**Background**

Electricity network companies end single-core 24 kV cables on poles and in open substations. They need a cold-shrink outdoor cable termination, sold as a set of three. It seals the cable end, joins its conductor to a stud and withstands full voltage in rain. Fitters work at height with a knife and a socket wrench. They have no press, flame or torque wrench.

**Goals**

- One set fits XLPE cables with aluminium conductors of 70 to 240 mm², 18.4 to 32 mm over the insulation and 33 to 42 mm over the sheath. The copper wire screens are 16 or 25 mm².
- 24 kV highest voltage, 125 kV impulse.
- Leakage path of at least 450 mm as fitted.
- 500 A continuous with the conductor at 90 °C; 23 kA for one second on 240 mm².
- The conductor joint holds 40 N per mm² of conductor (IEC 61238-1), so 9.6 kN at most.
- The screen joint carries 3.6 kA for one second and holds 1.5 kN.
- Two years on the shelf, then service in rain and sun.

**Constraints**

- Apart from its earth connection, each termination is at most 480 mm long, from its lower end to the tip of its connection, and 115 mm across as fitted.
- It bolts to an M12 stud. The screen goes to an M6 stud on a flat earth bar, with a 14 mm washer.
- Neighbouring phases stand 265 mm apart sideways, the middle one 140 mm higher. Live metal of different phases stays 220 mm apart in air.
- 10,000 sets a year, at a factory cost of no more than 90 euros a set.
- The maker is a rubber moulder with a small metalworking shop. Its moulds open in two halves, without moving slides.

---

## What the cable range and the voltage ask

The insulation varies from 18.4 to 32 mm, and the same rubber must grip both. The largest conductor sets the pull: 240 × 40 = 9.6 kN. It also sets the current, 500 A, and the fault, 23 kA. The thinnest cable sets the least grip of the rubber. The thickest sets the shortest leakage path, because stretched rubber shortens.

I measure along each phase from the body's foot. The sheath ends at 30 mm and the insulation screen at 72 mm.

## Choices weighed

| Question | Option | Result |
|---|---|---|
| Cable range | Two body sizes | Less stretch each, but two moulds and two stocks |
| | **One body** | 14 mm bore, stretched 31 to 129 % |
| Leakage path | Plain tube | 450 mm of rubber plus 65 mm of bare lug is 515 mm; the limit is 480 |
| | Two sheds, 100 mm | About 430 mm on the thickest cable; fails |
| | Two sheds at the width limit | About 450 mm, nothing in hand |
| | **Three sheds, 100 mm** | About 480 mm |
| Field at the screen's cut | High-permittivity sleeve | Its thickness, and so its effect, changes with the cable |
| | **Moulded stress cone** | Works by its shape |
| Conductor joint | Crimped lug | Needs a press, and a lug for each conductor |
| | Plain bolts | Need a torque wrench |
| | **Shear bolts** | A socket wrench is enough; one lug for all |

## A rubber body that closes on every cable

The body is silicone, for rain and sun. It is 377 mm long as moulded, with a 30 mm trunk. Its 14 mm bore keeps 18.4/14 − 1 = 31 % of stretch on the thinnest cable. I estimate 21 % after storage, still to be tested.

It is delivered on a bought spiral core of 8 × 2 mm ribbon. The core is 42 mm inside and 46 mm outside, so the trunk is stored at 46/14 = 3.3 times its size. The ribbon's tail leaves 40 mm, enough to pass the lug and its mastic. Under the foot the core widens to 52 mm. Pulling the tail frees the foot first.

Each shed adds about 57 mm of path: 34 + 35 mm of faces and 3 mm of rim, less 9 mm of trunk and 6 mm lost in the root radii. As moulded, the path is 377 + 3 × 57 = 548 mm. On 32 mm insulation I estimate that the body shortens by 43 mm, and each shed stands out 31 mm instead of 35. That leaves about 480 mm.

A dished underside would lock in a mould that opens sideways. The undersides are therefore flat, with a drip groove of 0.8 mm radius, shallow enough for the rubber to strip off the mould.

## Easing the field off the cut screen

The cone is semiconductive silicone. Its tail starts at 50 mm and stays on the bore to 103 mm, so it covers the cut at 72 mm on both sides and is earthed by the cable's own screen. From there it leaves the insulation at 4° for 31 mm, with insulating silicone underneath. It opens through a 30 mm radius and ends in a rim of 2 mm radius.

The rim reaches 15.1 mm from the axis and the trunk only 15 mm. The first shed therefore stands at 141 mm, where its root buries the rim.

## One lug for six conductor sizes

The cost aim decides the lug's material. Copper would weigh 3.3 times as much in the same shape, so the lug is aluminium 6061-T6, tinned for its contact with other metals.

The barrel is 32 mm across with a blind bore, 21.5 mm wide and 48 mm deep. Its section beside a bolt hole is about 325 mm², so 500 A gives 1.5 A/mm². The 28 × 12 mm palm has about 330 mm², and 175 mm² beside its 13 mm hole. The test pull there gives 9,600/175 = 55 MPa.

Two M16 × 1.5 brass bolts press the conductor, or the insert under a thin one, onto serrations 0.5 mm deep. The weakest neck breaks at about 32 Nm, which gives 32/(0.2 × 0.016) = 10 kN. With friction of 0.3 on two faces, two bolts hold 2 × 10 × 2 × 0.3 = 12 kN. One would hold 6 kN and fail.

The bolt has three necks, 8, 10.5 and 13.5 mm above its tip, because the conductor's height varies. On a 70 mm² conductor the stub ends 2.7 mm below the barrel's crown, clear of the rubber.

A 9.7 mm conductor on the bore's floor would put even the top neck 10.5 mm from the axis, below the top of the bore at 10.75 mm, so the thread would hold only at the sides of the hole. A centring insert with a 6.2 mm floor lifts it to the axis. It serves 70 to 150 mm² and is left out above that.

## Keeping water out at both ends

Mastic tape builds the insulation up to the barrel and plugs the bolt holes. The neck, 26.5 mm inside, grips over it. At the foot, the screen wires lie singly between two 1 mm layers of mastic, so water cannot creep along them. Three turns of 1.5 mm copper wire bind them.

As the body shortens more on thick cables, the stripping length changes:

| Insulation up to | Foot to lug's mouth |
|---|---|
| 20 mm | 305 mm |
| 24 mm | 295 mm |
| 28 mm | 285 mm |
| 32 mm | 275 mm |

## Earthing the screen

The screen wires are twisted into a lead and clamped in a small aluminium lug by two M5 × 0.5 screws. At 2 Nm each presses with 2/(0.2 × 0.005) = 2 kN. With friction of 0.2 on two faces, they hold 1.6 kN. The underside is flat, to seat on the earth bar.

A fitter can't judge 2 Nm by hand, and a slack joint can leave the screen live. The screws therefore have heads that shear off, like the lug bolts. Scaled from the lug bolt's weakest neck, their 3.3 mm neck breaks at about 32 × (3.3/7.8)³ = 2.4 Nm, so one that is 15 % weak still gives 2 Nm. This is to be tested. The neck lies right under the head and breaks 0.8 mm above the barrel on 16 mm² screens, where no thread can relieve it.

## Pieces and how they are made

| Piece | A set | Material | Process and what it asks |
|---|---|---|---|
| Body | 3 | Silicone | Injected round the cone; tapered sheds, round roots |
| Stress cone | 3 | Silicone, semiconductive | Injection moulded; parted at the rim's outside, so the flare has no flash |
| Conductor lug | 3 | Aluminium 6061-T6 | Forged, turned, milled, tapped, tinned; 3° of draft |
| Lug bolt | 6 | Brass C260 | Cold headed, thread rolled, necks turned, tinned |
| Centring insert | 3 | Aluminium 6063-T6 | Sawn from an extrusion, tinned; one section |
| Earth lug | 3 | Aluminium 6061-T6 | Forged, drilled, tapped, tinned; draft |
| Earth screw | 6 | Brass C260 | Cold headed, thread rolled, neck turned, tinned; small head |

At 30,000 lugs a year, forging dies are worth their cost against cutting both lugs from bar. Spiral core, mastic, grease and binding wire are bought.

## From factory to pole

1. Mould the body round the cone and stretch it onto its core.
2. On site, strip the cable, fold back the screen wires, bed them in mastic and bind them.
3. Fit the insert if needed, then the lug. Turn each bolt until its head breaks off.
4. Wrap the top mastic and grease the insulation.
5. Slide the body down to the binding and unwind the core.
6. Fit the earth lug and turn each screw until its head breaks off. Then bolt both lugs to their studs.

## Check against the brief

| Target | Verdict |
|---|---|
| Cable range | Sizes met: 31 % of stretch on the thinnest insulation; foot bore 29.5 mm against 37 mm over the smallest bedded sheath. The largest, 46 mm, passes the core's 50 mm, and a 19.2 mm conductor of 240 mm² the 21.5 mm bore. Sealing to be tested |
| 24 kV, 125 kV impulse | To be tested |
| Leakage path 450 mm | Not shown yet: about 480 mm at worst, but the shortening is estimated. To be measured on 32 mm insulation; if short, the sheds must be wider |
| 500 A; 23 kA | To be tested, once the palm's heating in a fault is worked out |
| Conductor pull 9.6 kN | 12 kN worked out; to be tested |
| Screen 3.6 kA, 1.5 kN | 1.6 kN worked out, little margin; both to be tested |
| Two years' storage, weather | To be tested |
| 480 mm long, 115 mm across | Met: 429 mm with the binding, and about 104 mm across on the thickest cable |
| M12 and M6 studs | Met: 13 and 6.4 mm holes; the washer clears the earth barrel by 0.5 mm |
| 220 mm between phases | Met: √(265² + 140²) − 32 = 268 mm, so the lugs need no covers |
| No press, flame or torque wrench | Met: lug bolts and earth screws both have heads that break off; the earth screws' 2.4 Nm is worked out, to be tested |
| Two-part mould | Met by the flat undersides; the rubber has to strip off the shallow drip grooves |
| 90 euros a set | Not costed; one body size, one lug size and forged aluminium serve it. Materials, labour and bought parts have to be added up before release |
| 10,000 sets a year | Not shown: the mould cavities for 30,000 bodies have to be worked out from the cure time, and which metalwork the small shop can do settled |

These weak spots stay open, to be settled before release:

- On 240 mm² cable, the field in the air along the body has little margin. It has to be calculated; a thicker trunk would ease it.
- The palm is the lug's hottest section in a fault. It carries 23,000/330 = 70 A/mm², and up to 23,000/175 = 131 A/mm² beside the hole until the stud takes its share. If the calculated temperature there is too high, the palm must be thicker.
- The bolt stubs keep only about two turns of thread, and the barrel may take a slight set at the highest bolt force. Both stresses have to be worked out at 42 Nm, and the wall thickened if they are too high.
- On the thinnest cable, the neck ends only about 12 mm past the upper bolt hole. If the sealing test finds a leak, the neck must be longer.
- A 15 mm conductor of 150 mm² has to yield by about 2.5 mm under the bolts before the lowest neck lies below the barrel's crown. This is to be tested; if it yields less, the insert must be left out for 150 mm² too.

design.py (build123d, millimetres) builds the pieces and their assembly, and ends with product, the parts list, where each made piece names the folder of its shop programs. Its other words: joins: how the copies of a body hold; order: each copy with the way it comes from, and how far; stands: false if it is held, hung or bolted down; mounted: what a wall, door or bench holds; prop: only held or worked on; yearly: how many are made in a year; spec: the ratings, loads, sizes and flows of such a product.

FILE: design.py
"""Cold-shrink outdoor cable termination, 24 kV, set of three, as fitted. Each phase runs along +y from its body's foot."""
from math import cos, degrees, radians, sin, tan

from build123d import *


# Body. It is drawn as moulded, and so lies in what it is stretched on; stretched, it is thicker, and 20 to 45 shorter
BODY_L, FOOT_D, TRUNK_D, TRUNK_START, LIP_R = 377, 40, 30, 62, 1
FOOT_L, COLLAR_D, NECK_D = 30, 34, 35.5
COLLAR_END, NECK_START, SEAMS, SEAM_W, SEAM_H = 318, 323, (70, 325), 0.8, 0.2
SHED_D, SHED_RIM, SHED_FIRST, SHED_PITCH, SHEDS, SHED_ROOT_R = 100, 2, 141, 74, 3, 3.5
SHED_SLOPE, SHED_BLEND_R = 11, 18  # the upper side
DRIP_D, DRIP_R = 93, 0.8  # the undersides are flat with a drip groove instead of dished, so that the split mould opens
FOOT_BORE, TRUNK_BORE, NECK_BORE = 29.5, 14, 26.5
TRUNK_BORE_END, NECK_BORE_START = 262, 305
# From the foot to the lug's mouth, on insulation up to this diameter: the shortened neck ends 12 to 25 past the upper bolt
STRIPPING = {20: 305, 24: 295, 28: 285, 32: 275}

# Spiral core. The body is delivered on it; its bores leave the tail room to wind round both seals on any cable. It is unwound on site and thrown away
SPIRAL_BORE, SPIRAL_FOOT_BORE, SPIRAL_STEP, SPIRAL_L = 42, 52, (35, 50), 330
RIBBON_W, RIBBON_T, TAIL_L = 8, 2, 450

# Stress cone. On any cable its tail grips about 20 to each side of the screen's cut, and its rim is buried in the first shed's root
CONE_START, CONE_D, CONE_NECK, CONE_RIM_R, RIM_ANGLE = 50, 23, SHED_FIRST - 4, 2, 195
FLARE_START, FLARE_ANGLE, BELL_START, BELL_R, BELL_ANGLE = 103, 4, SHED_FIRST - 7, 30, 18

# Seals
TAPE_T, BOTTOM_RAMP, TOP_LAP = 1, (32, 42), 50
MASTIC_GRIP = 0.4  # the tape is stretched on, so it is drawn into what it wraps

# Conductor lug for 70 to 240 mm2; its origin is the middle of its mouth
LUG_Y, BARREL_D, BARREL_L, SLOPE_L, SHOULDER = STRIPPING[20], 32, 81, 9, 2
PALM_W, PALM_T, PALM_EDGE = 28, 12, 3
STUD_HOLE, STUD_Y, CHAMFER = 13, 103, 0.5  # lug for an M12 stud
BORE_D, BORE_L, DRILL_POINT = 21.5, 48, 140  # the standard barrel for 240 mm2
TOOTH_H, TOOTH_ROOT, TOOTH_FIRST, TOOTH_PITCH, TEETH = 0.5, 0.2, 3, 1.5, 29  # serrations of 90 degrees
DRAFT, STOCK, PALM_STOCK = 3, 1, 1  # on the forgings

# Shear bolts. A lower neck is weaker, but once it is deep in the barrel the thread above relieves it, and the next one breaks
BOLT_D, BOLT_PITCH, BOLTS, BOLT_POINT = 16, 1.5, (12, 32), 3
BOLT_THREAD_L, BOLT_HEAD_AF, BOLT_HEAD_H = 18, 13, 9
BREAK_W, BREAKS = 0.5, {8: 7.8, 10.5: 8.1, 13.5: 8.5}  # height over the tip, and neck: 32, 36 and 42 Nm; the last is for 70 and 185 mm2 whose strands spread
INSERT_FLOOR, INSERT_TROUGH, INSERT_L, INSERT_PLAY, INSERT_EDGE = 6.2, 15.2, BORE_L, 0.2, 0.5  # under 70 to 150 mm2; left out for 185 and 240

# Earth lug for 16 and 25 mm2; its origin is at its mouth, level with the middle of its palm
EARTH_AT, EARTH_TURN = (64, -136), 188
EARTH_W, EARTH_H, EARTH_CROWN_R, EARTH_BARREL_L, EARTH_SLOPE_L, EARTH_L = 12, 11, 5.5, 24, 6, 37.5
EARTH_PALM_W, EARTH_PALM_T, EARTH_CORNER, EARTH_EDGE = 13, 4, 1.5, 0.5
EARTH_HOLE, EARTH_HOLE_Y = 6.4, 31.5  # lug for an M6 stud, with room for a 14 mm conical washer
EARTH_BORE, EARTH_BORE_L, EARTH_BORE_Z = 7, 18, 3.5  # the bore lies low, to leave wall for the threads
GROOVE_W, GROOVE_DEPTH, GROOVE_FIRST, GROOVE_PITCH, GROOVES = 1, 0.3, 1.2, 1.5, 10
DRAIN_D, DRAIN_Y = 2, 17
SCREWS, HEAD_AF, HEAD_H = (5, 14), 6, 2
SCREW_D, SCREW_PITCH, SCREW_L = 5, 0.5, 9  # long enough for the neck to break clear of the barrel
SCREW_NECK, SCREW_STUB_L = 3.3, SCREW_L - BREAK_W  # breaks at about 2.4 Nm; 2 are needed

# Cable, 12/20 kV, 1 x 70/16 mm2
SHEATH_D = 35
CONDUCTOR_D, INSULATION_D, SCREEN_D = 9.7, 18.4, 20  # a reduced wall, the thinnest that the set takes; full walls give 21.5 to 30.5
CORE_START, SHEATH_END, SCREEN_CUT, SCREEN_BEVEL = 8, FOOT_L, 72, 5
DENT, SQUEEZED_H = 2, 3.3  # how far the bolts sink into the strands, and how high the earth screws leave the wires
WIRE_D, WIRE_LAYERS, LAY, BEDDING = 1, (1, 6, 12), 40, 0.1
FAN_MIDDLE, FAN_SPAN, FAN_START, FAN_END = 17, 190, -2, -29
LEAD_D, LEAD_BENDS = 5, [(10, -48), (15, -66), (30, -86), (50, -101), (60, -117)]
BINDING_D, BINDING_PITCH, BINDING_TURNS = 1.5, 1.7, 3
SPACING, HEIGHT, RISE, STRAIGHT = 265, 145, 140, -40
ROUTES = [  # the cables' ways into their trefoil bundle
    [(-264, -170, 145), (-254, -355, 139), (-205, -550, 124), (-122, -735, 98), (-49, -910, 62), (-17, -1055, 39), (-10, -1200, 34)],
    [(2, -170, 285), (1, -410, 264), (2, -635, 196), (18, -835, 111), (22, -1025, 62), (21, -1200, 53)],
    [(268, -170, 145), (263, -335, 139), (217, -530, 122), (124, -720, 89), (53, -895, 45), (27, -1040, 22), (22, -1200, SHEATH_D / 2)],
]

BOLT_TIP = CONDUCTOR_D / 2 - DENT
STUB_L = max(height for height in BREAKS if BOLT_TIP + height < BARREL_D / 2)
PHASES = [(-SPACING, 0, HEIGHT), (0, 0, HEIGHT + RISE), (SPACING, 0, HEIGHT)]
BORE = [(FOOT_BORE / 2, 0), (FOOT_BORE / 2, FOOT_L), (TRUNK_BORE / 2, CONE_START), (TRUNK_BORE / 2, FLARE_START),
        (TRUNK_BORE / 2, TRUNK_BORE_END), (NECK_BORE / 2, NECK_BORE_START), (NECK_BORE / 2, BODY_L)]
WIRE_ANGLES = [FAN_MIDDLE + FAN_SPAN * ((i + 0.5) / sum(WIRE_LAYERS) - 0.5) for i in range(sum(WIRE_LAYERS))]
WIRE_R, LEAD_R = SHEATH_D / 2 + TAPE_T, (SHEATH_D + LEAD_D) / 2 + BEDDING
LEAD_Z = LEAD_R * cos(radians(FAN_MIDDLE))
EARTH_WAY = Vector(0, 1, 0).rotate(Axis.Z, EARTH_TURN)
MOUTH = Plane((0, 0, 0), z_dir=(0, 1, 0))
STANDING = (Align.CENTER, Align.CENTER, Align.MIN)


def round_axis(r, angle, y):
    """The point at radius r from the y axis, turned by angle from the top."""
    return Vector(r * sin(radians(angle)), y, r * cos(radians(angle)))


def ring_of(*section):
    with BuildPart() as ring:
        with BuildSketch():
            Polygon(*section, align=None)
        revolve(axis=Axis.Y)
    return ring.part


def cone_section():
    with BuildSketch() as section:
        with BuildLine():
            flare = PolarLine(BORE[3], BELL_START - FLARE_START, 90 - FLARE_ANGLE, length_mode=LengthMode.VERTICAL)
            bell = JernArc(flare @ 1, flare % 1, BELL_R, -BELL_ANGLE)
            rim = JernArc(bell @ 1, bell % 1, CONE_RIM_R, -RIM_ANGLE)
            Polyline(rim @ 1, (CONE_D / 2, CONE_NECK), (CONE_D / 2, CONE_START), *BORE[2:4])
        make_face()
    return section.sketch


def make_stress_cone():
    """Its tail is earthed by the insulation screen and covers the cut; its flare lets the field fall off gradually."""
    with BuildPart() as cone:
        revolve(cone_section(), axis=Axis.Y)
    return cone.part


def seam(r, y):
    return (r, y + SEAM_W / 2), (r + SEAM_H, y), (r, y - SEAM_W / 2)


def make_body():
    foot, trunk, collar, neck = (d / 2 for d in (FOOT_D, TRUNK_D, COLLAR_D, NECK_D))
    rim, half = (SHED_D - SHED_RIM) / 2, SHED_RIM / 2
    rise = (rim - trunk) * tan(radians(SHED_SLOPE))
    sheds = [SHED_FIRST + i * SHED_PITCH for i in range(SHEDS)]
    with BuildPart() as body:
        with BuildSketch() as section:
            with BuildLine():
                Polyline((foot, FOOT_L), (foot, 0), *BORE, (neck, BODY_L), *seam(neck, SEAMS[1]), (neck, NECK_START))
                Spline((collar, COLLAR_END), (neck, NECK_START), tangents=[(0, 1), (0, 1)])
                Polyline((collar, COLLAR_END), (collar, sheds[-1]), (trunk, sheds[-1]), *seam(trunk, SEAMS[0]), (trunk, TRUNK_START))
                Bezier((foot, FOOT_L), (foot, FOOT_L + 5), (trunk, FOOT_L + 8), (trunk, TRUNK_START))
            make_face()
            for y in sheds:
                with BuildLine():
                    flanks = Polyline((rim, y + half), (trunk, y + half + rise), (trunk, y - half), (rim, y - half))
                    RadiusArc(flanks @ 0, flanks @ 1, half)
                make_face()
            for radius, level in ((SHED_ROOT_R, -half), (SHED_BLEND_R, half + rise)):
                fillet([v for v in section.vertices() if v.X < neck and any(abs(v.Y - y - level) < half for y in sheds)], radius)
            fillet(section.vertices().group_by(Axis.Y)[-1].sort_by(Axis.X)[-1], LIP_R)
            with Locations([(DRIP_D / 2, y - half) for y in sheds]):
                Circle(DRIP_R, mode=Mode.SUBTRACT)
            add(cone_section(), mode=Mode.SUBTRACT)
        revolve(axis=Axis.Y)
    return body.part


def make_spiral_core():
    """A wound and welded ribbon. Its tail runs from the wide end back through the bore, so that the foot shrinks first."""
    bore = [(SPIRAL_FOOT_BORE / 2, 0), (SPIRAL_FOOT_BORE / 2, SPIRAL_STEP[0]), (SPIRAL_BORE / 2, SPIRAL_STEP[1]), (SPIRAL_BORE / 2, SPIRAL_L)]
    tail = [*bore[:3], (SPIRAL_BORE / 2, TAIL_L)]
    with BuildPart() as core:
        add(ring_of(*bore, *[(r + RIBBON_T, y) for r, y in reversed(bore)]))
        with BuildSketch():
            Polygon(*tail, *[(r - RIBBON_T, y) for r, y in reversed(tail)], align=None)
        extrude(amount=RIBBON_W / 2, both=True)
    return core.part


def forged_palm(outline, thick, edge):
    """Draft from the middle plane, and round edges."""
    with BuildPart() as palm:
        extrude(outline, amount=thick / 2, dir=(0, 0, 1), taper=DRAFT)
        fillet(palm.edges().group_by(Axis.Z)[-1], edge)
        mirror(about=Plane.XY)
    return palm.part


def forged_barrel(stock):
    """Solid, with stock and draft on its mouth, and two slopes that run into the palm."""
    d, palm_t = BARREL_D, PALM_T + 2 * PALM_STOCK
    r, end, fall = d / 2 + stock, BARREL_L + 0.5, (d - palm_t) / 2 / SLOPE_L
    side = [(end, palm_t / 2 - fall / 2), (BARREL_L - (d - palm_t / 2) / fall, d), (-STOCK + (d - r) * tan(radians(DRAFT)), d)]
    with BuildPart() as barrel:
        add(ring_of((0, -2 * STOCK), (r, -2 * STOCK), (r, end - SHOULDER - stock), (d / 2 - SHOULDER, end), (0, end)))
        with BuildSketch(Plane.YZ):
            Polygon(*side, (-STOCK - r * tan(radians(DRAFT)), 0), *[(y, -z) for y, z in reversed(side)], align=None)
        extrude(amount=d, both=True, mode=Mode.INTERSECT)
    return barrel.part


def point_l(d):
    return d / 2 / tan(radians(DRILL_POINT / 2))


def blind_bore(d, depth):
    return ring_of((0, 0), (d / 2 + CHAMFER, 0), (d / 2, CHAMFER), (d / 2, depth), (0, depth + point_l(d)))


def conductor_lug_forging(barrel_stock=STOCK):
    with BuildSketch() as outline:
        Circle(PALM_W / 2)
        Rectangle(PALM_W, STUD_Y - BARREL_L + SLOPE_L, align=(Align.CENTER, Align.MAX))
    with BuildPart() as forging:
        add(forged_barrel(barrel_stock))
        add(Pos(0, STUD_Y) * forged_palm(outline.sketch, PALM_T + 2 * PALM_STOCK, PALM_EDGE))
    return forging.part


def bolt_seats(tip=BOLT_TIP):
    return [Pos(0, y, tip) for y in BOLTS]


def make_conductor_lug():
    """The bore is blind, to keep water out, and serrated, to bite the conductor."""
    palm_faces = [Rot(0, turn, 0) * Pos(0, 0, PALM_T / 2) for turn in (0, 180)]
    with BuildPart() as lug:
        add(conductor_lug_forging(barrel_stock=0))
        split(bisect_by=MOUTH)
        chamfer(lug.edges().sort_by(Axis.Y)[0], CHAMFER)
        add(blind_bore(BORE_D, BORE_L), mode=Mode.SUBTRACT)
        with BuildSketch(), Locations([(BORE_D / 2, TOOTH_FIRST + i * TOOTH_PITCH) for i in range(TEETH)]):
            Trapezoid(TOOTH_ROOT + 2 * TOOTH_H, TOOTH_H, 45, rotation=-90, align=(Align.CENTER, Align.MIN))
        revolve(axis=Axis.Y, mode=Mode.SUBTRACT)
        with Locations(palm_faces), Locations((0, BARREL_L)):
            Box(2 * PALM_W, 2 * PALM_W, PALM_T, align=(Align.CENTER, Align.MIN, Align.MIN), mode=Mode.SUBTRACT)
        with Locations(palm_faces), Locations((0, STUD_Y)):
            CounterSinkHole(STUD_HOLE / 2, STUD_HOLE / 2 + CHAMFER, PALM_T, counter_sink_angle=90)
        with Locations(bolt_seats(tip=BARREL_D / 2)):
            CounterSinkHole(BOLT_D / 2, BOLT_D / 2 + CHAMFER, BARREL_D / 2, counter_sink_angle=90)
    return lug.part


def shear_bolt():
    """The bolt as it is delivered."""
    with BuildPart() as bolt:
        Cylinder(BOLT_D / 2, BOLT_THREAD_L, align=STANDING)
        chamfer(bolt.edges().sort_by(Axis.Z)[0], BOLT_POINT)
        with BuildSketch(Plane.XY.offset(BOLT_THREAD_L)):
            RegularPolygon(BOLT_HEAD_AF / 2, 6, major_radius=False)
        extrude(amount=BOLT_HEAD_H)
        with BuildSketch(Plane.XZ):
            for height, neck in BREAKS.items():
                with Locations((neck / 2, height)):
                    Rectangle(BOLT_D / 2, BREAK_W, align=Align.MIN)
        revolve(axis=Axis.Z, mode=Mode.SUBTRACT)
    return bolt.part


def make_lug_bolt():
    """What stays in the lug once the fitter has twisted the head off."""
    with BuildPart() as stub:
        add(shear_bolt())
        split(bisect_by=Plane.XY.offset(STUB_L), keep=Keep.BOTTOM)
    return stub.part


def make_centring_insert():
    """A cradle that carries a thin conductor on the lug's axis, all along the bore and under both bolts."""
    with BuildPart() as insert:
        with BuildSketch(Plane.XZ) as section:
            with Locations((0, -INSERT_PLAY / 2)):
                Circle((BORE_D - INSERT_PLAY) / 2)
            with Locations((0, INSERT_FLOOR + (INSERT_TROUGH - BORE_D) / 2)):
                Circle(INSERT_TROUGH / 2, mode=Mode.SUBTRACT)
            Rectangle(BORE_D, BORE_D, align=(Align.CENTER, Align.MIN), mode=Mode.SUBTRACT)
            fillet(section.vertices().group_by(Axis.Y)[-1], INSERT_EDGE)
        extrude(amount=-INSERT_L)
    return insert.part


def earth_lug_forging():
    """Flat all along its underside, so that the palm seats on any bar."""
    lean, crest = EARTH_H * tan(radians(DRAFT)), EARTH_BARREL_L - EARTH_SLOPE_L
    side = [(EARTH_W / 2, -STOCK), (EARTH_W / 2, crest), (EARTH_PALM_W / 2, EARTH_BARREL_L), (EARTH_PALM_W / 2, EARTH_L)]
    with BuildSketch() as outline:
        Polygon(*side, *[(-x, y) for x, y in reversed(side)], align=None)
        fillet(outline.vertices().group_by(Axis.Y)[-1], EARTH_CORNER)
    with BuildPart() as forging:
        with BuildSketch(Plane.XZ.offset(STOCK)) as section:
            Trapezoid(EARTH_W, EARTH_H, 90 - DRAFT, align=(Align.CENTER, Align.MIN))
            fillet(section.vertices().group_by(Axis.Y)[-1], EARTH_CROWN_R)
        extrude(amount=-EARTH_L)
        with BuildSketch(Plane.YZ):
            Polygon((-STOCK, 0), (EARTH_BARREL_L, 0), (EARTH_BARREL_L, EARTH_PALM_T / 2), (crest, EARTH_H), (lean - STOCK, EARTH_H), align=None)
        extrude(amount=EARTH_W, both=True, mode=Mode.INTERSECT)
        add(forged_palm(outline.sketch, EARTH_PALM_T, EARTH_EDGE))
    return forging.part


def make_earth_lug():
    """Its grooved bore comes greased, to keep copper and aluminium dry, and drains through the side."""
    bore = Pos(0, 0, EARTH_BORE_Z)
    with BuildPart() as lug:
        add(earth_lug_forging())
        split(bisect_by=MOUTH)
        add(bore * blind_bore(EARTH_BORE, EARTH_BORE_L), mode=Mode.SUBTRACT)
        with BuildSketch(bore), Locations([(0, GROOVE_FIRST + i * GROOVE_PITCH) for i in range(GROOVES)]):
            Rectangle(EARTH_BORE / 2 + GROOVE_DEPTH, GROOVE_W, align=Align.MIN)
        revolve(axis=Axis.Y.located(bore), mode=Mode.SUBTRACT)
        with Locations((0, EARTH_HOLE_Y)):
            Hole(EARTH_HOLE / 2)
        with Locations([(0, y, EARTH_BORE_Z) for y in SCREWS]):
            Cylinder(SCREW_D / 2, EARTH_H, align=STANDING, mode=Mode.SUBTRACT)
        with Locations(Location((0, DRAIN_Y, EARTH_BORE_Z), (0, 90, 0))):
            Cylinder(DRAIN_D / 2, EARTH_W, align=STANDING, mode=Mode.SUBTRACT)
    return lug.part


def shear_screw():
    """The earth screw as it is delivered."""
    with BuildPart() as screw:
        Cylinder(SCREW_D / 2, SCREW_L, align=STANDING)
        chamfer(screw.edges().sort_by(Axis.Z)[0], SCREW_PITCH)
        with BuildSketch(Plane.XY.offset(SCREW_L)):
            RegularPolygon(HEAD_AF / 2, 6, major_radius=False)
        extrude(amount=HEAD_H)
        with BuildSketch(Plane.XZ):
            with Locations((SCREW_NECK / 2, SCREW_STUB_L)):
                Rectangle(SCREW_D / 2, BREAK_W, align=Align.MIN)
        revolve(axis=Axis.Z, mode=Mode.SUBTRACT)
    return screw.part


def make_earth_screw():
    """What stays in the earth lug once the fitter has twisted the head off."""
    with BuildPart() as stub:
        add(shear_screw())
        split(bisect_by=Plane.XY.offset(SCREW_STUB_L), keep=Keep.BOTTOM)
    return stub.part


def make_sheath(phase):
    end = Plane(Vector(PHASES[phase]) + (0, SHEATH_END, 0), z_dir=(0, -1, 0))
    with BuildPart() as sheath:
        with BuildLine():
            run = Line(end.origin, Vector(PHASES[phase]) + (0, STRAIGHT, 0))
            Spline(run @ 1, *ROUTES[phase], tangents=[end.z_dir, end.z_dir])
        with BuildSketch(end):
            Circle(SHEATH_D / 2)
        sweep()
        with Locations(end.location):
            Hole(SCREEN_D / 2 + WIRE_D + 2 * BEDDING, SHEATH_END - CORE_START)
    return sheath.part


def make_insulation_screen():
    inside, outside = INSULATION_D / 2, SCREEN_D / 2
    return ring_of((inside, CORE_START), (outside, CORE_START), (outside, SCREEN_CUT - SCREEN_BEVEL), (inside, SCREEN_CUT))


def make_insulation():
    inside, outside = CONDUCTOR_D / 2, INSULATION_D / 2
    return ring_of((inside, CORE_START), (outside, CORE_START), (outside, LUG_Y), (inside, LUG_Y))


def make_conductor():
    with BuildPart() as conductor:
        add(ring_of((0, CORE_START), (CONDUCTOR_D / 2, CORE_START), (CONDUCTOR_D / 2, LUG_Y + BORE_L), (0, LUG_Y + BORE_L)))
        add([Pos(0, LUG_Y, 0) * seat * make_lug_bolt() for seat in bolt_seats()], mode=Mode.SUBTRACT)
        add(Pos(0, LUG_Y, 0) * make_centring_insert(), mode=Mode.SUBTRACT)
    return conductor.part


def strand(edges, d=WIRE_D):
    with BuildPart() as wire:
        with BuildSketch(Plane(edges[0] @ 0, z_dir=edges[0] % 0)):
            Circle(d / 2)
        sweep(path=Wire(edges), is_frenet=True, clean=False)
    return wire.solid()


def arcs(points, way):
    """Tangent arcs through the points, setting out along way."""
    chain = []
    for a, b in zip(points, points[1:]):
        chain.append(Edge.make_tangent_arc(a, chain[-1] % 1 if chain else way, b))
    return chain


def folded(angle):
    # One screen wire's way out of the sheath and back along it; all lie on the lead's side of the cable
    inner, turn = (SCREEN_D + WIRE_D) / 2 + BEDDING, SHEATH_END + WIRE_D / 2
    with BuildLine() as path:
        out = Line(round_axis(inner, angle, CORE_START), round_axis(inner, angle, turn))
        fold = TangentArc(out @ 1, round_axis(WIRE_R, angle, turn), tangent=(0, 1, 0))
        Line(fold @ 1, round_axis(WIRE_R, angle, FAN_START))
    return path.edges()


def make_earth_lead():
    """The cable's screen wires, fanned together below the binding, twisted, and squeezed in the earth lug."""
    mouth, up, down = Vector(*EARTH_AT, LEAD_Z), Vector(0, 0, 1), (0, -1, 0)
    bends = Spline(round_axis(LEAD_R, FAN_MIDDLE, FAN_END + 0.5), *[(x, y, LEAD_Z) for x, y in LEAD_BENDS], mouth - EARTH_WAY * 2, tangents=[down, EARTH_WAY])
    lead = Wire([bends, Line(bends @ 1, mouth + EARTH_WAY * 2)])
    slots = [Vector(layer * WIRE_D, 0).rotate(Axis.Z, 360 * i / n + 5) for layer, n in enumerate(WIRE_LAYERS) for i in range(n)]
    eased = [(k / 6, (1 - cos(radians(30 * k))) / 2) for k in range(7)]
    wires = [strand(arcs([lead @ (k / 14) for k in range(15)], down), LEAD_D / 2)]
    for angle, slot in zip(WIRE_ANGLES, sorted(slots, key=lambda s: s.X)):
        lift, swing = LEAD_R + slot.Y - WIRE_R, FAN_MIDDLE + degrees(slot.X / LEAD_R) - angle
        fan = [round_axis(WIRE_R + lift * e**3, angle + swing * e, FAN_START + (FAN_END - FAN_START) * t) for t, e in eased]
        wires.append(strand([*folded(angle), *arcs(fan, down)]))
    for start in range(0, 360, 60):  # the twist as six strands round a core
        turns = [(k / 28, radians(start + 360 * k / 28 * lead.length / LAY)) for k in range(29)]
        helix = [lead @ t + (up.cross(lead % t) * cos(a) + up * sin(a)) * LEAD_D / 3 for t, a in turns]
        wires.append(strand(arcs(helix, Spline(helix) % 0), LEAD_D / 3 - 0.05))
    with BuildPart() as squeezed:
        with BuildSketch(Plane(mouth + EARTH_WAY + up * (EARTH_BORE - LEAD_D) / 2, z_dir=EARTH_WAY)):
            Circle(EARTH_BORE / 2)
        extrude(amount=EARTH_BORE_L - 1)
        split(bisect_by=Plane.XY.offset(LEAD_Z - LEAD_D / 2 + SQUEEZED_H), keep=Keep.BOTTOM)
    return Compound([*wires, squeezed.solid()])


def make_bottom_seal():
    """One layer of tape under the wires and one over them, or two on a sheath under 33; it stops short of the cone's tail."""
    sheath, screen, outside = SHEATH_D / 2 - MASTIC_GRIP, SCREEN_D / 2 - MASTIC_GRIP, SHEATH_D / 2 + 2 * TAPE_T
    with BuildPart() as seal:
        add(ring_of((sheath, 0), (outside, 0), (outside, BOTTOM_RAMP[0]), (screen, BOTTOM_RAMP[1]), (screen, SHEATH_END), (sheath, SHEATH_END)))
        add([strand(folded(angle)) for angle in WIRE_ANGLES], mode=Mode.SUBTRACT)
    return seal.part


def make_top_seal():
    """Builds the insulation up to the barrel, under the body's widening bore, plugs both bolt holes and runs on over them."""
    core, barrel = INSULATION_D / 2 - MASTIC_GRIP, BARREL_D / 2 - MASTIC_GRIP
    outside, start, end = barrel + TAPE_T, LUG_Y - TOP_LAP, LUG_Y + TOP_LAP
    with BuildPart() as seal:
        with Locations((0, LUG_Y)), Locations(bolt_seats(BOLT_TIP + STUB_L)):
            Cylinder(BOLT_D / 2, BOLT_D, align=STANDING)
        add(ring_of((0, start), (BARREL_D / 2, start), (BARREL_D / 2, end), (0, end)), mode=Mode.INTERSECT)
        add(ring_of((core, start), (BARREL_D / 2, LUG_Y - TAPE_T), (outside, LUG_Y + TAPE_T), (outside, end), (barrel, end), (barrel, LUG_Y), (core, LUG_Y)))
    return seal.part


def make_binding():
    with BuildPart() as binding:
        with BuildLine():
            coil = Helix(BINDING_PITCH, BINDING_PITCH * BINDING_TURNS, WIRE_R + (WIRE_D + BINDING_D) / 2)
        with BuildSketch(Plane(coil @ 0, z_dir=coil % 0)):
            Circle(BINDING_D / 2)
        sweep(is_frenet=True)
    return binding.part


def copies(piece, places, seats=(Pos(),)):
    return [place * seat * piece for place in places for seat in seats]


if __name__ == "__main__":
    phases = [Pos(p) for p in PHASES]
    lugs = [p * Pos(0, LUG_Y, 0) for p in phases]
    earths = [p * Location((*EARTH_AT, LEAD_Z + (EARTH_BORE - LEAD_D) / 2 - EARTH_BORE_Z), (0, 0, EARTH_TURN)) for p in phases]
    screw_seats = [Pos(0, y, EARTH_BORE_Z - EARTH_BORE / 2 + SQUEEZED_H) for y in SCREWS]
    assembly = Compound(children=[
        *copies(make_body(), phases),  # Body
        *copies(make_stress_cone(), phases),  # Stress cone
        *copies(make_conductor_lug(), lugs),  # Conductor lug
        *copies(make_lug_bolt(), lugs, bolt_seats()),  # Lug bolt
        *copies(make_centring_insert(), lugs),  # Centring insert
        *copies(make_earth_lug(), earths),  # Earth lug
        *copies(make_earth_screw(), earths, screw_seats),  # Earth screw
        *copies(make_top_seal(), phases),  # Top seal
        *copies(make_bottom_seal(), phases),  # Bottom seal
        *copies(make_binding(), phases, [Location((0, -BINDING_D / 2, 0), (90, 0, -90))]),  # Binding
        *copies(make_earth_lead(), phases),  # Earth lead
        *copies(make_conductor(), phases),  # Conductor
        *copies(make_insulation(), phases),  # Insulation
        *copies(make_insulation_screen(), phases),  # Insulation screen
        make_sheath(0),  # Left cable-1
        make_sheath(1),  # Middle cable-1
        make_sheath(2),  # Right cable-1
    ])

CABLE = "cable 12/20 kV 1 x 70/16 mm2, XLPE, copper wire screen"
CABLES = ["Left cable-1", "Middle cable-1", "Right cable-1"]


def fitting(n):
    """The steps that terminate phase n."""
    return [
        {"put": [CABLES[n - 1], f"Conductor-{n}", f"Insulation-{n}", f"Insulation screen-{n}", f"Earth lead-{n}"], "from": [0, 0, 1], "travel": 300},
        {"put": [f"Bottom seal-{n}"], "in_place": "wound"},
        {"put": [f"Binding-{n}"], "in_place": "wound"},
        {"put": [f"Centring insert-{n}"], "from": [0, 0, -1], "travel": 20},
        {"put": [f"Conductor lug-{n}"], "from": [0, 1, 0], "travel": BORE_L + 5},
        *[{"put": [f"Lug bolt-{k}"], "from": [0, 0, 1], "travel": 20} for k in (2 * n - 1, 2 * n)],  # each is turned until its head breaks off
        {"put": [f"Top seal-{n}"], "in_place": "wound"},
        {"group": f"body {n}", "steps": [{"put": [f"Stress cone-{n}"]}, {"put": [f"Body-{n}"], "in_place": "poured"}]},
        {"put": [f"@body {n}"], "in_place": "opened"},  # slid down to the binding on its spiral core, and shrunk as the tail is pulled
        {"put": [f"Earth lug-{n}"], "from": list(EARTH_WAY), "travel": EARTH_BORE_L + 5},
        {"put": [f"Earth screw-{2 * n - 1}", f"Earth screw-{2 * n}"], "from": [0, 0, 1], "travel": 10},  # turned until their heads break off
    ]


def thread(male, d, pitch, start, end):
    return {"male": male, "d": d, "pitch": pitch, "from": list(start), "to": list(end)}


product = {
    "name": "Cold-shrink outdoor cable termination, 24 kV, set of three",
    "yearly": 10000,
    "pieces": {
        "Body": {"folder": "body", "material": "silicone", "finish": "#5c5d60 rubber"},
        "Stress cone": {"folder": "stress_cone", "material": "silicone", "finish": "black rubber"},
        "Conductor lug": {"folder": "conductor_lug", "material": "aluminium 6061-T6", "finish": "tin",
                          "threads": [thread(False, BOLT_D, BOLT_PITCH, (0, y, BARREL_D / 2), (0, y, BORE_D / 4)) for y in BOLTS]},
        "Lug bolt": {"folder": "lug_bolt", "material": "brass C260", "finish": "tin", "threads": [thread(True, BOLT_D, BOLT_PITCH, (0, 0, 0), (0, 0, STUB_L))]},
        "Centring insert": {"folder": "centring_insert", "material": "aluminium 6063-T6", "finish": "tin"},
        "Earth lug": {"folder": "earth_lug", "material": "aluminium 6061-T6", "finish": "tin",
                      "threads": [thread(False, SCREW_D, SCREW_PITCH, (0, y, EARTH_H), (0, y, EARTH_BORE_Z)) for y in SCREWS]},
        "Earth screw": {"folder": "earth_screw", "material": "brass C260", "finish": "tin",
                        "threads": [thread(True, SCREW_D, SCREW_PITCH, (0, 0, 0), (0, 0, SCREW_STUB_L))]},
        "Top seal": {"bought": "sealing mastic tape 25 x 1", "material": "rubber", "finish": "grey rubber"},
        "Bottom seal": {"bought": "sealing mastic tape 25 x 1", "material": "rubber", "finish": "grey rubber"},
        "Binding": {"bought": "tinned copper binding wire 1.5", "material": "copper", "finish": "tin"},
        "Earth lead": {"bought": CABLE, "material": "copper", "finish": "copper"},
        "Conductor": {"bought": CABLE, "material": "aluminium 1350", "finish": "aluminium"},
        "Insulation": {"bought": CABLE, "prop": True, "material": "HDPE", "finish": "white plastic"},
        "Insulation screen": {"bought": CABLE, "prop": True, "material": "HDPE", "finish": "black plastic"},
        **{cable[:-2]: {"bought": CABLE, "prop": True, "material": "HDPE", "finish": "#141414 plastic"} for cable in CABLES},
    },
    "joins": [join for n in (1, 2, 3) for join in (
        [f"Body-{n}", f"Stress cone-{n}", "overmould"],
        [f"Body-{n}", f"Conductor lug-{n}", "press"],  # the rubber's own stretch, through the mastic; it grips core and sheath likewise
        [f"Binding-{n}", f"Earth lead-{n}", "tie"],
    )],
    "order": fitting(3) + fitting(1) + fitting(2),
    "stands": False,
    "mounted": CABLES,
    "spec": {
        "mates": [[f"{lug}-{n}", stud] for n in (1, 2, 3) for lug, stud in (("Conductor lug", "lug M12"), ("Earth lug", "lug M6"))],
        "volts": 24000, "amps": 500, "hz": 50, "ka": 23, "bil_kv": 125, "watts_lost": 11, "cooling": "AN",  # on the largest cable, 240 mm2 of aluminium
        "loads": [{"on": "Conductor lug-2", "newtons": 9600, "way": [0, 1, 0]}],  # IEC 61238-1: 40 N for each mm2 of that cable
    },
}
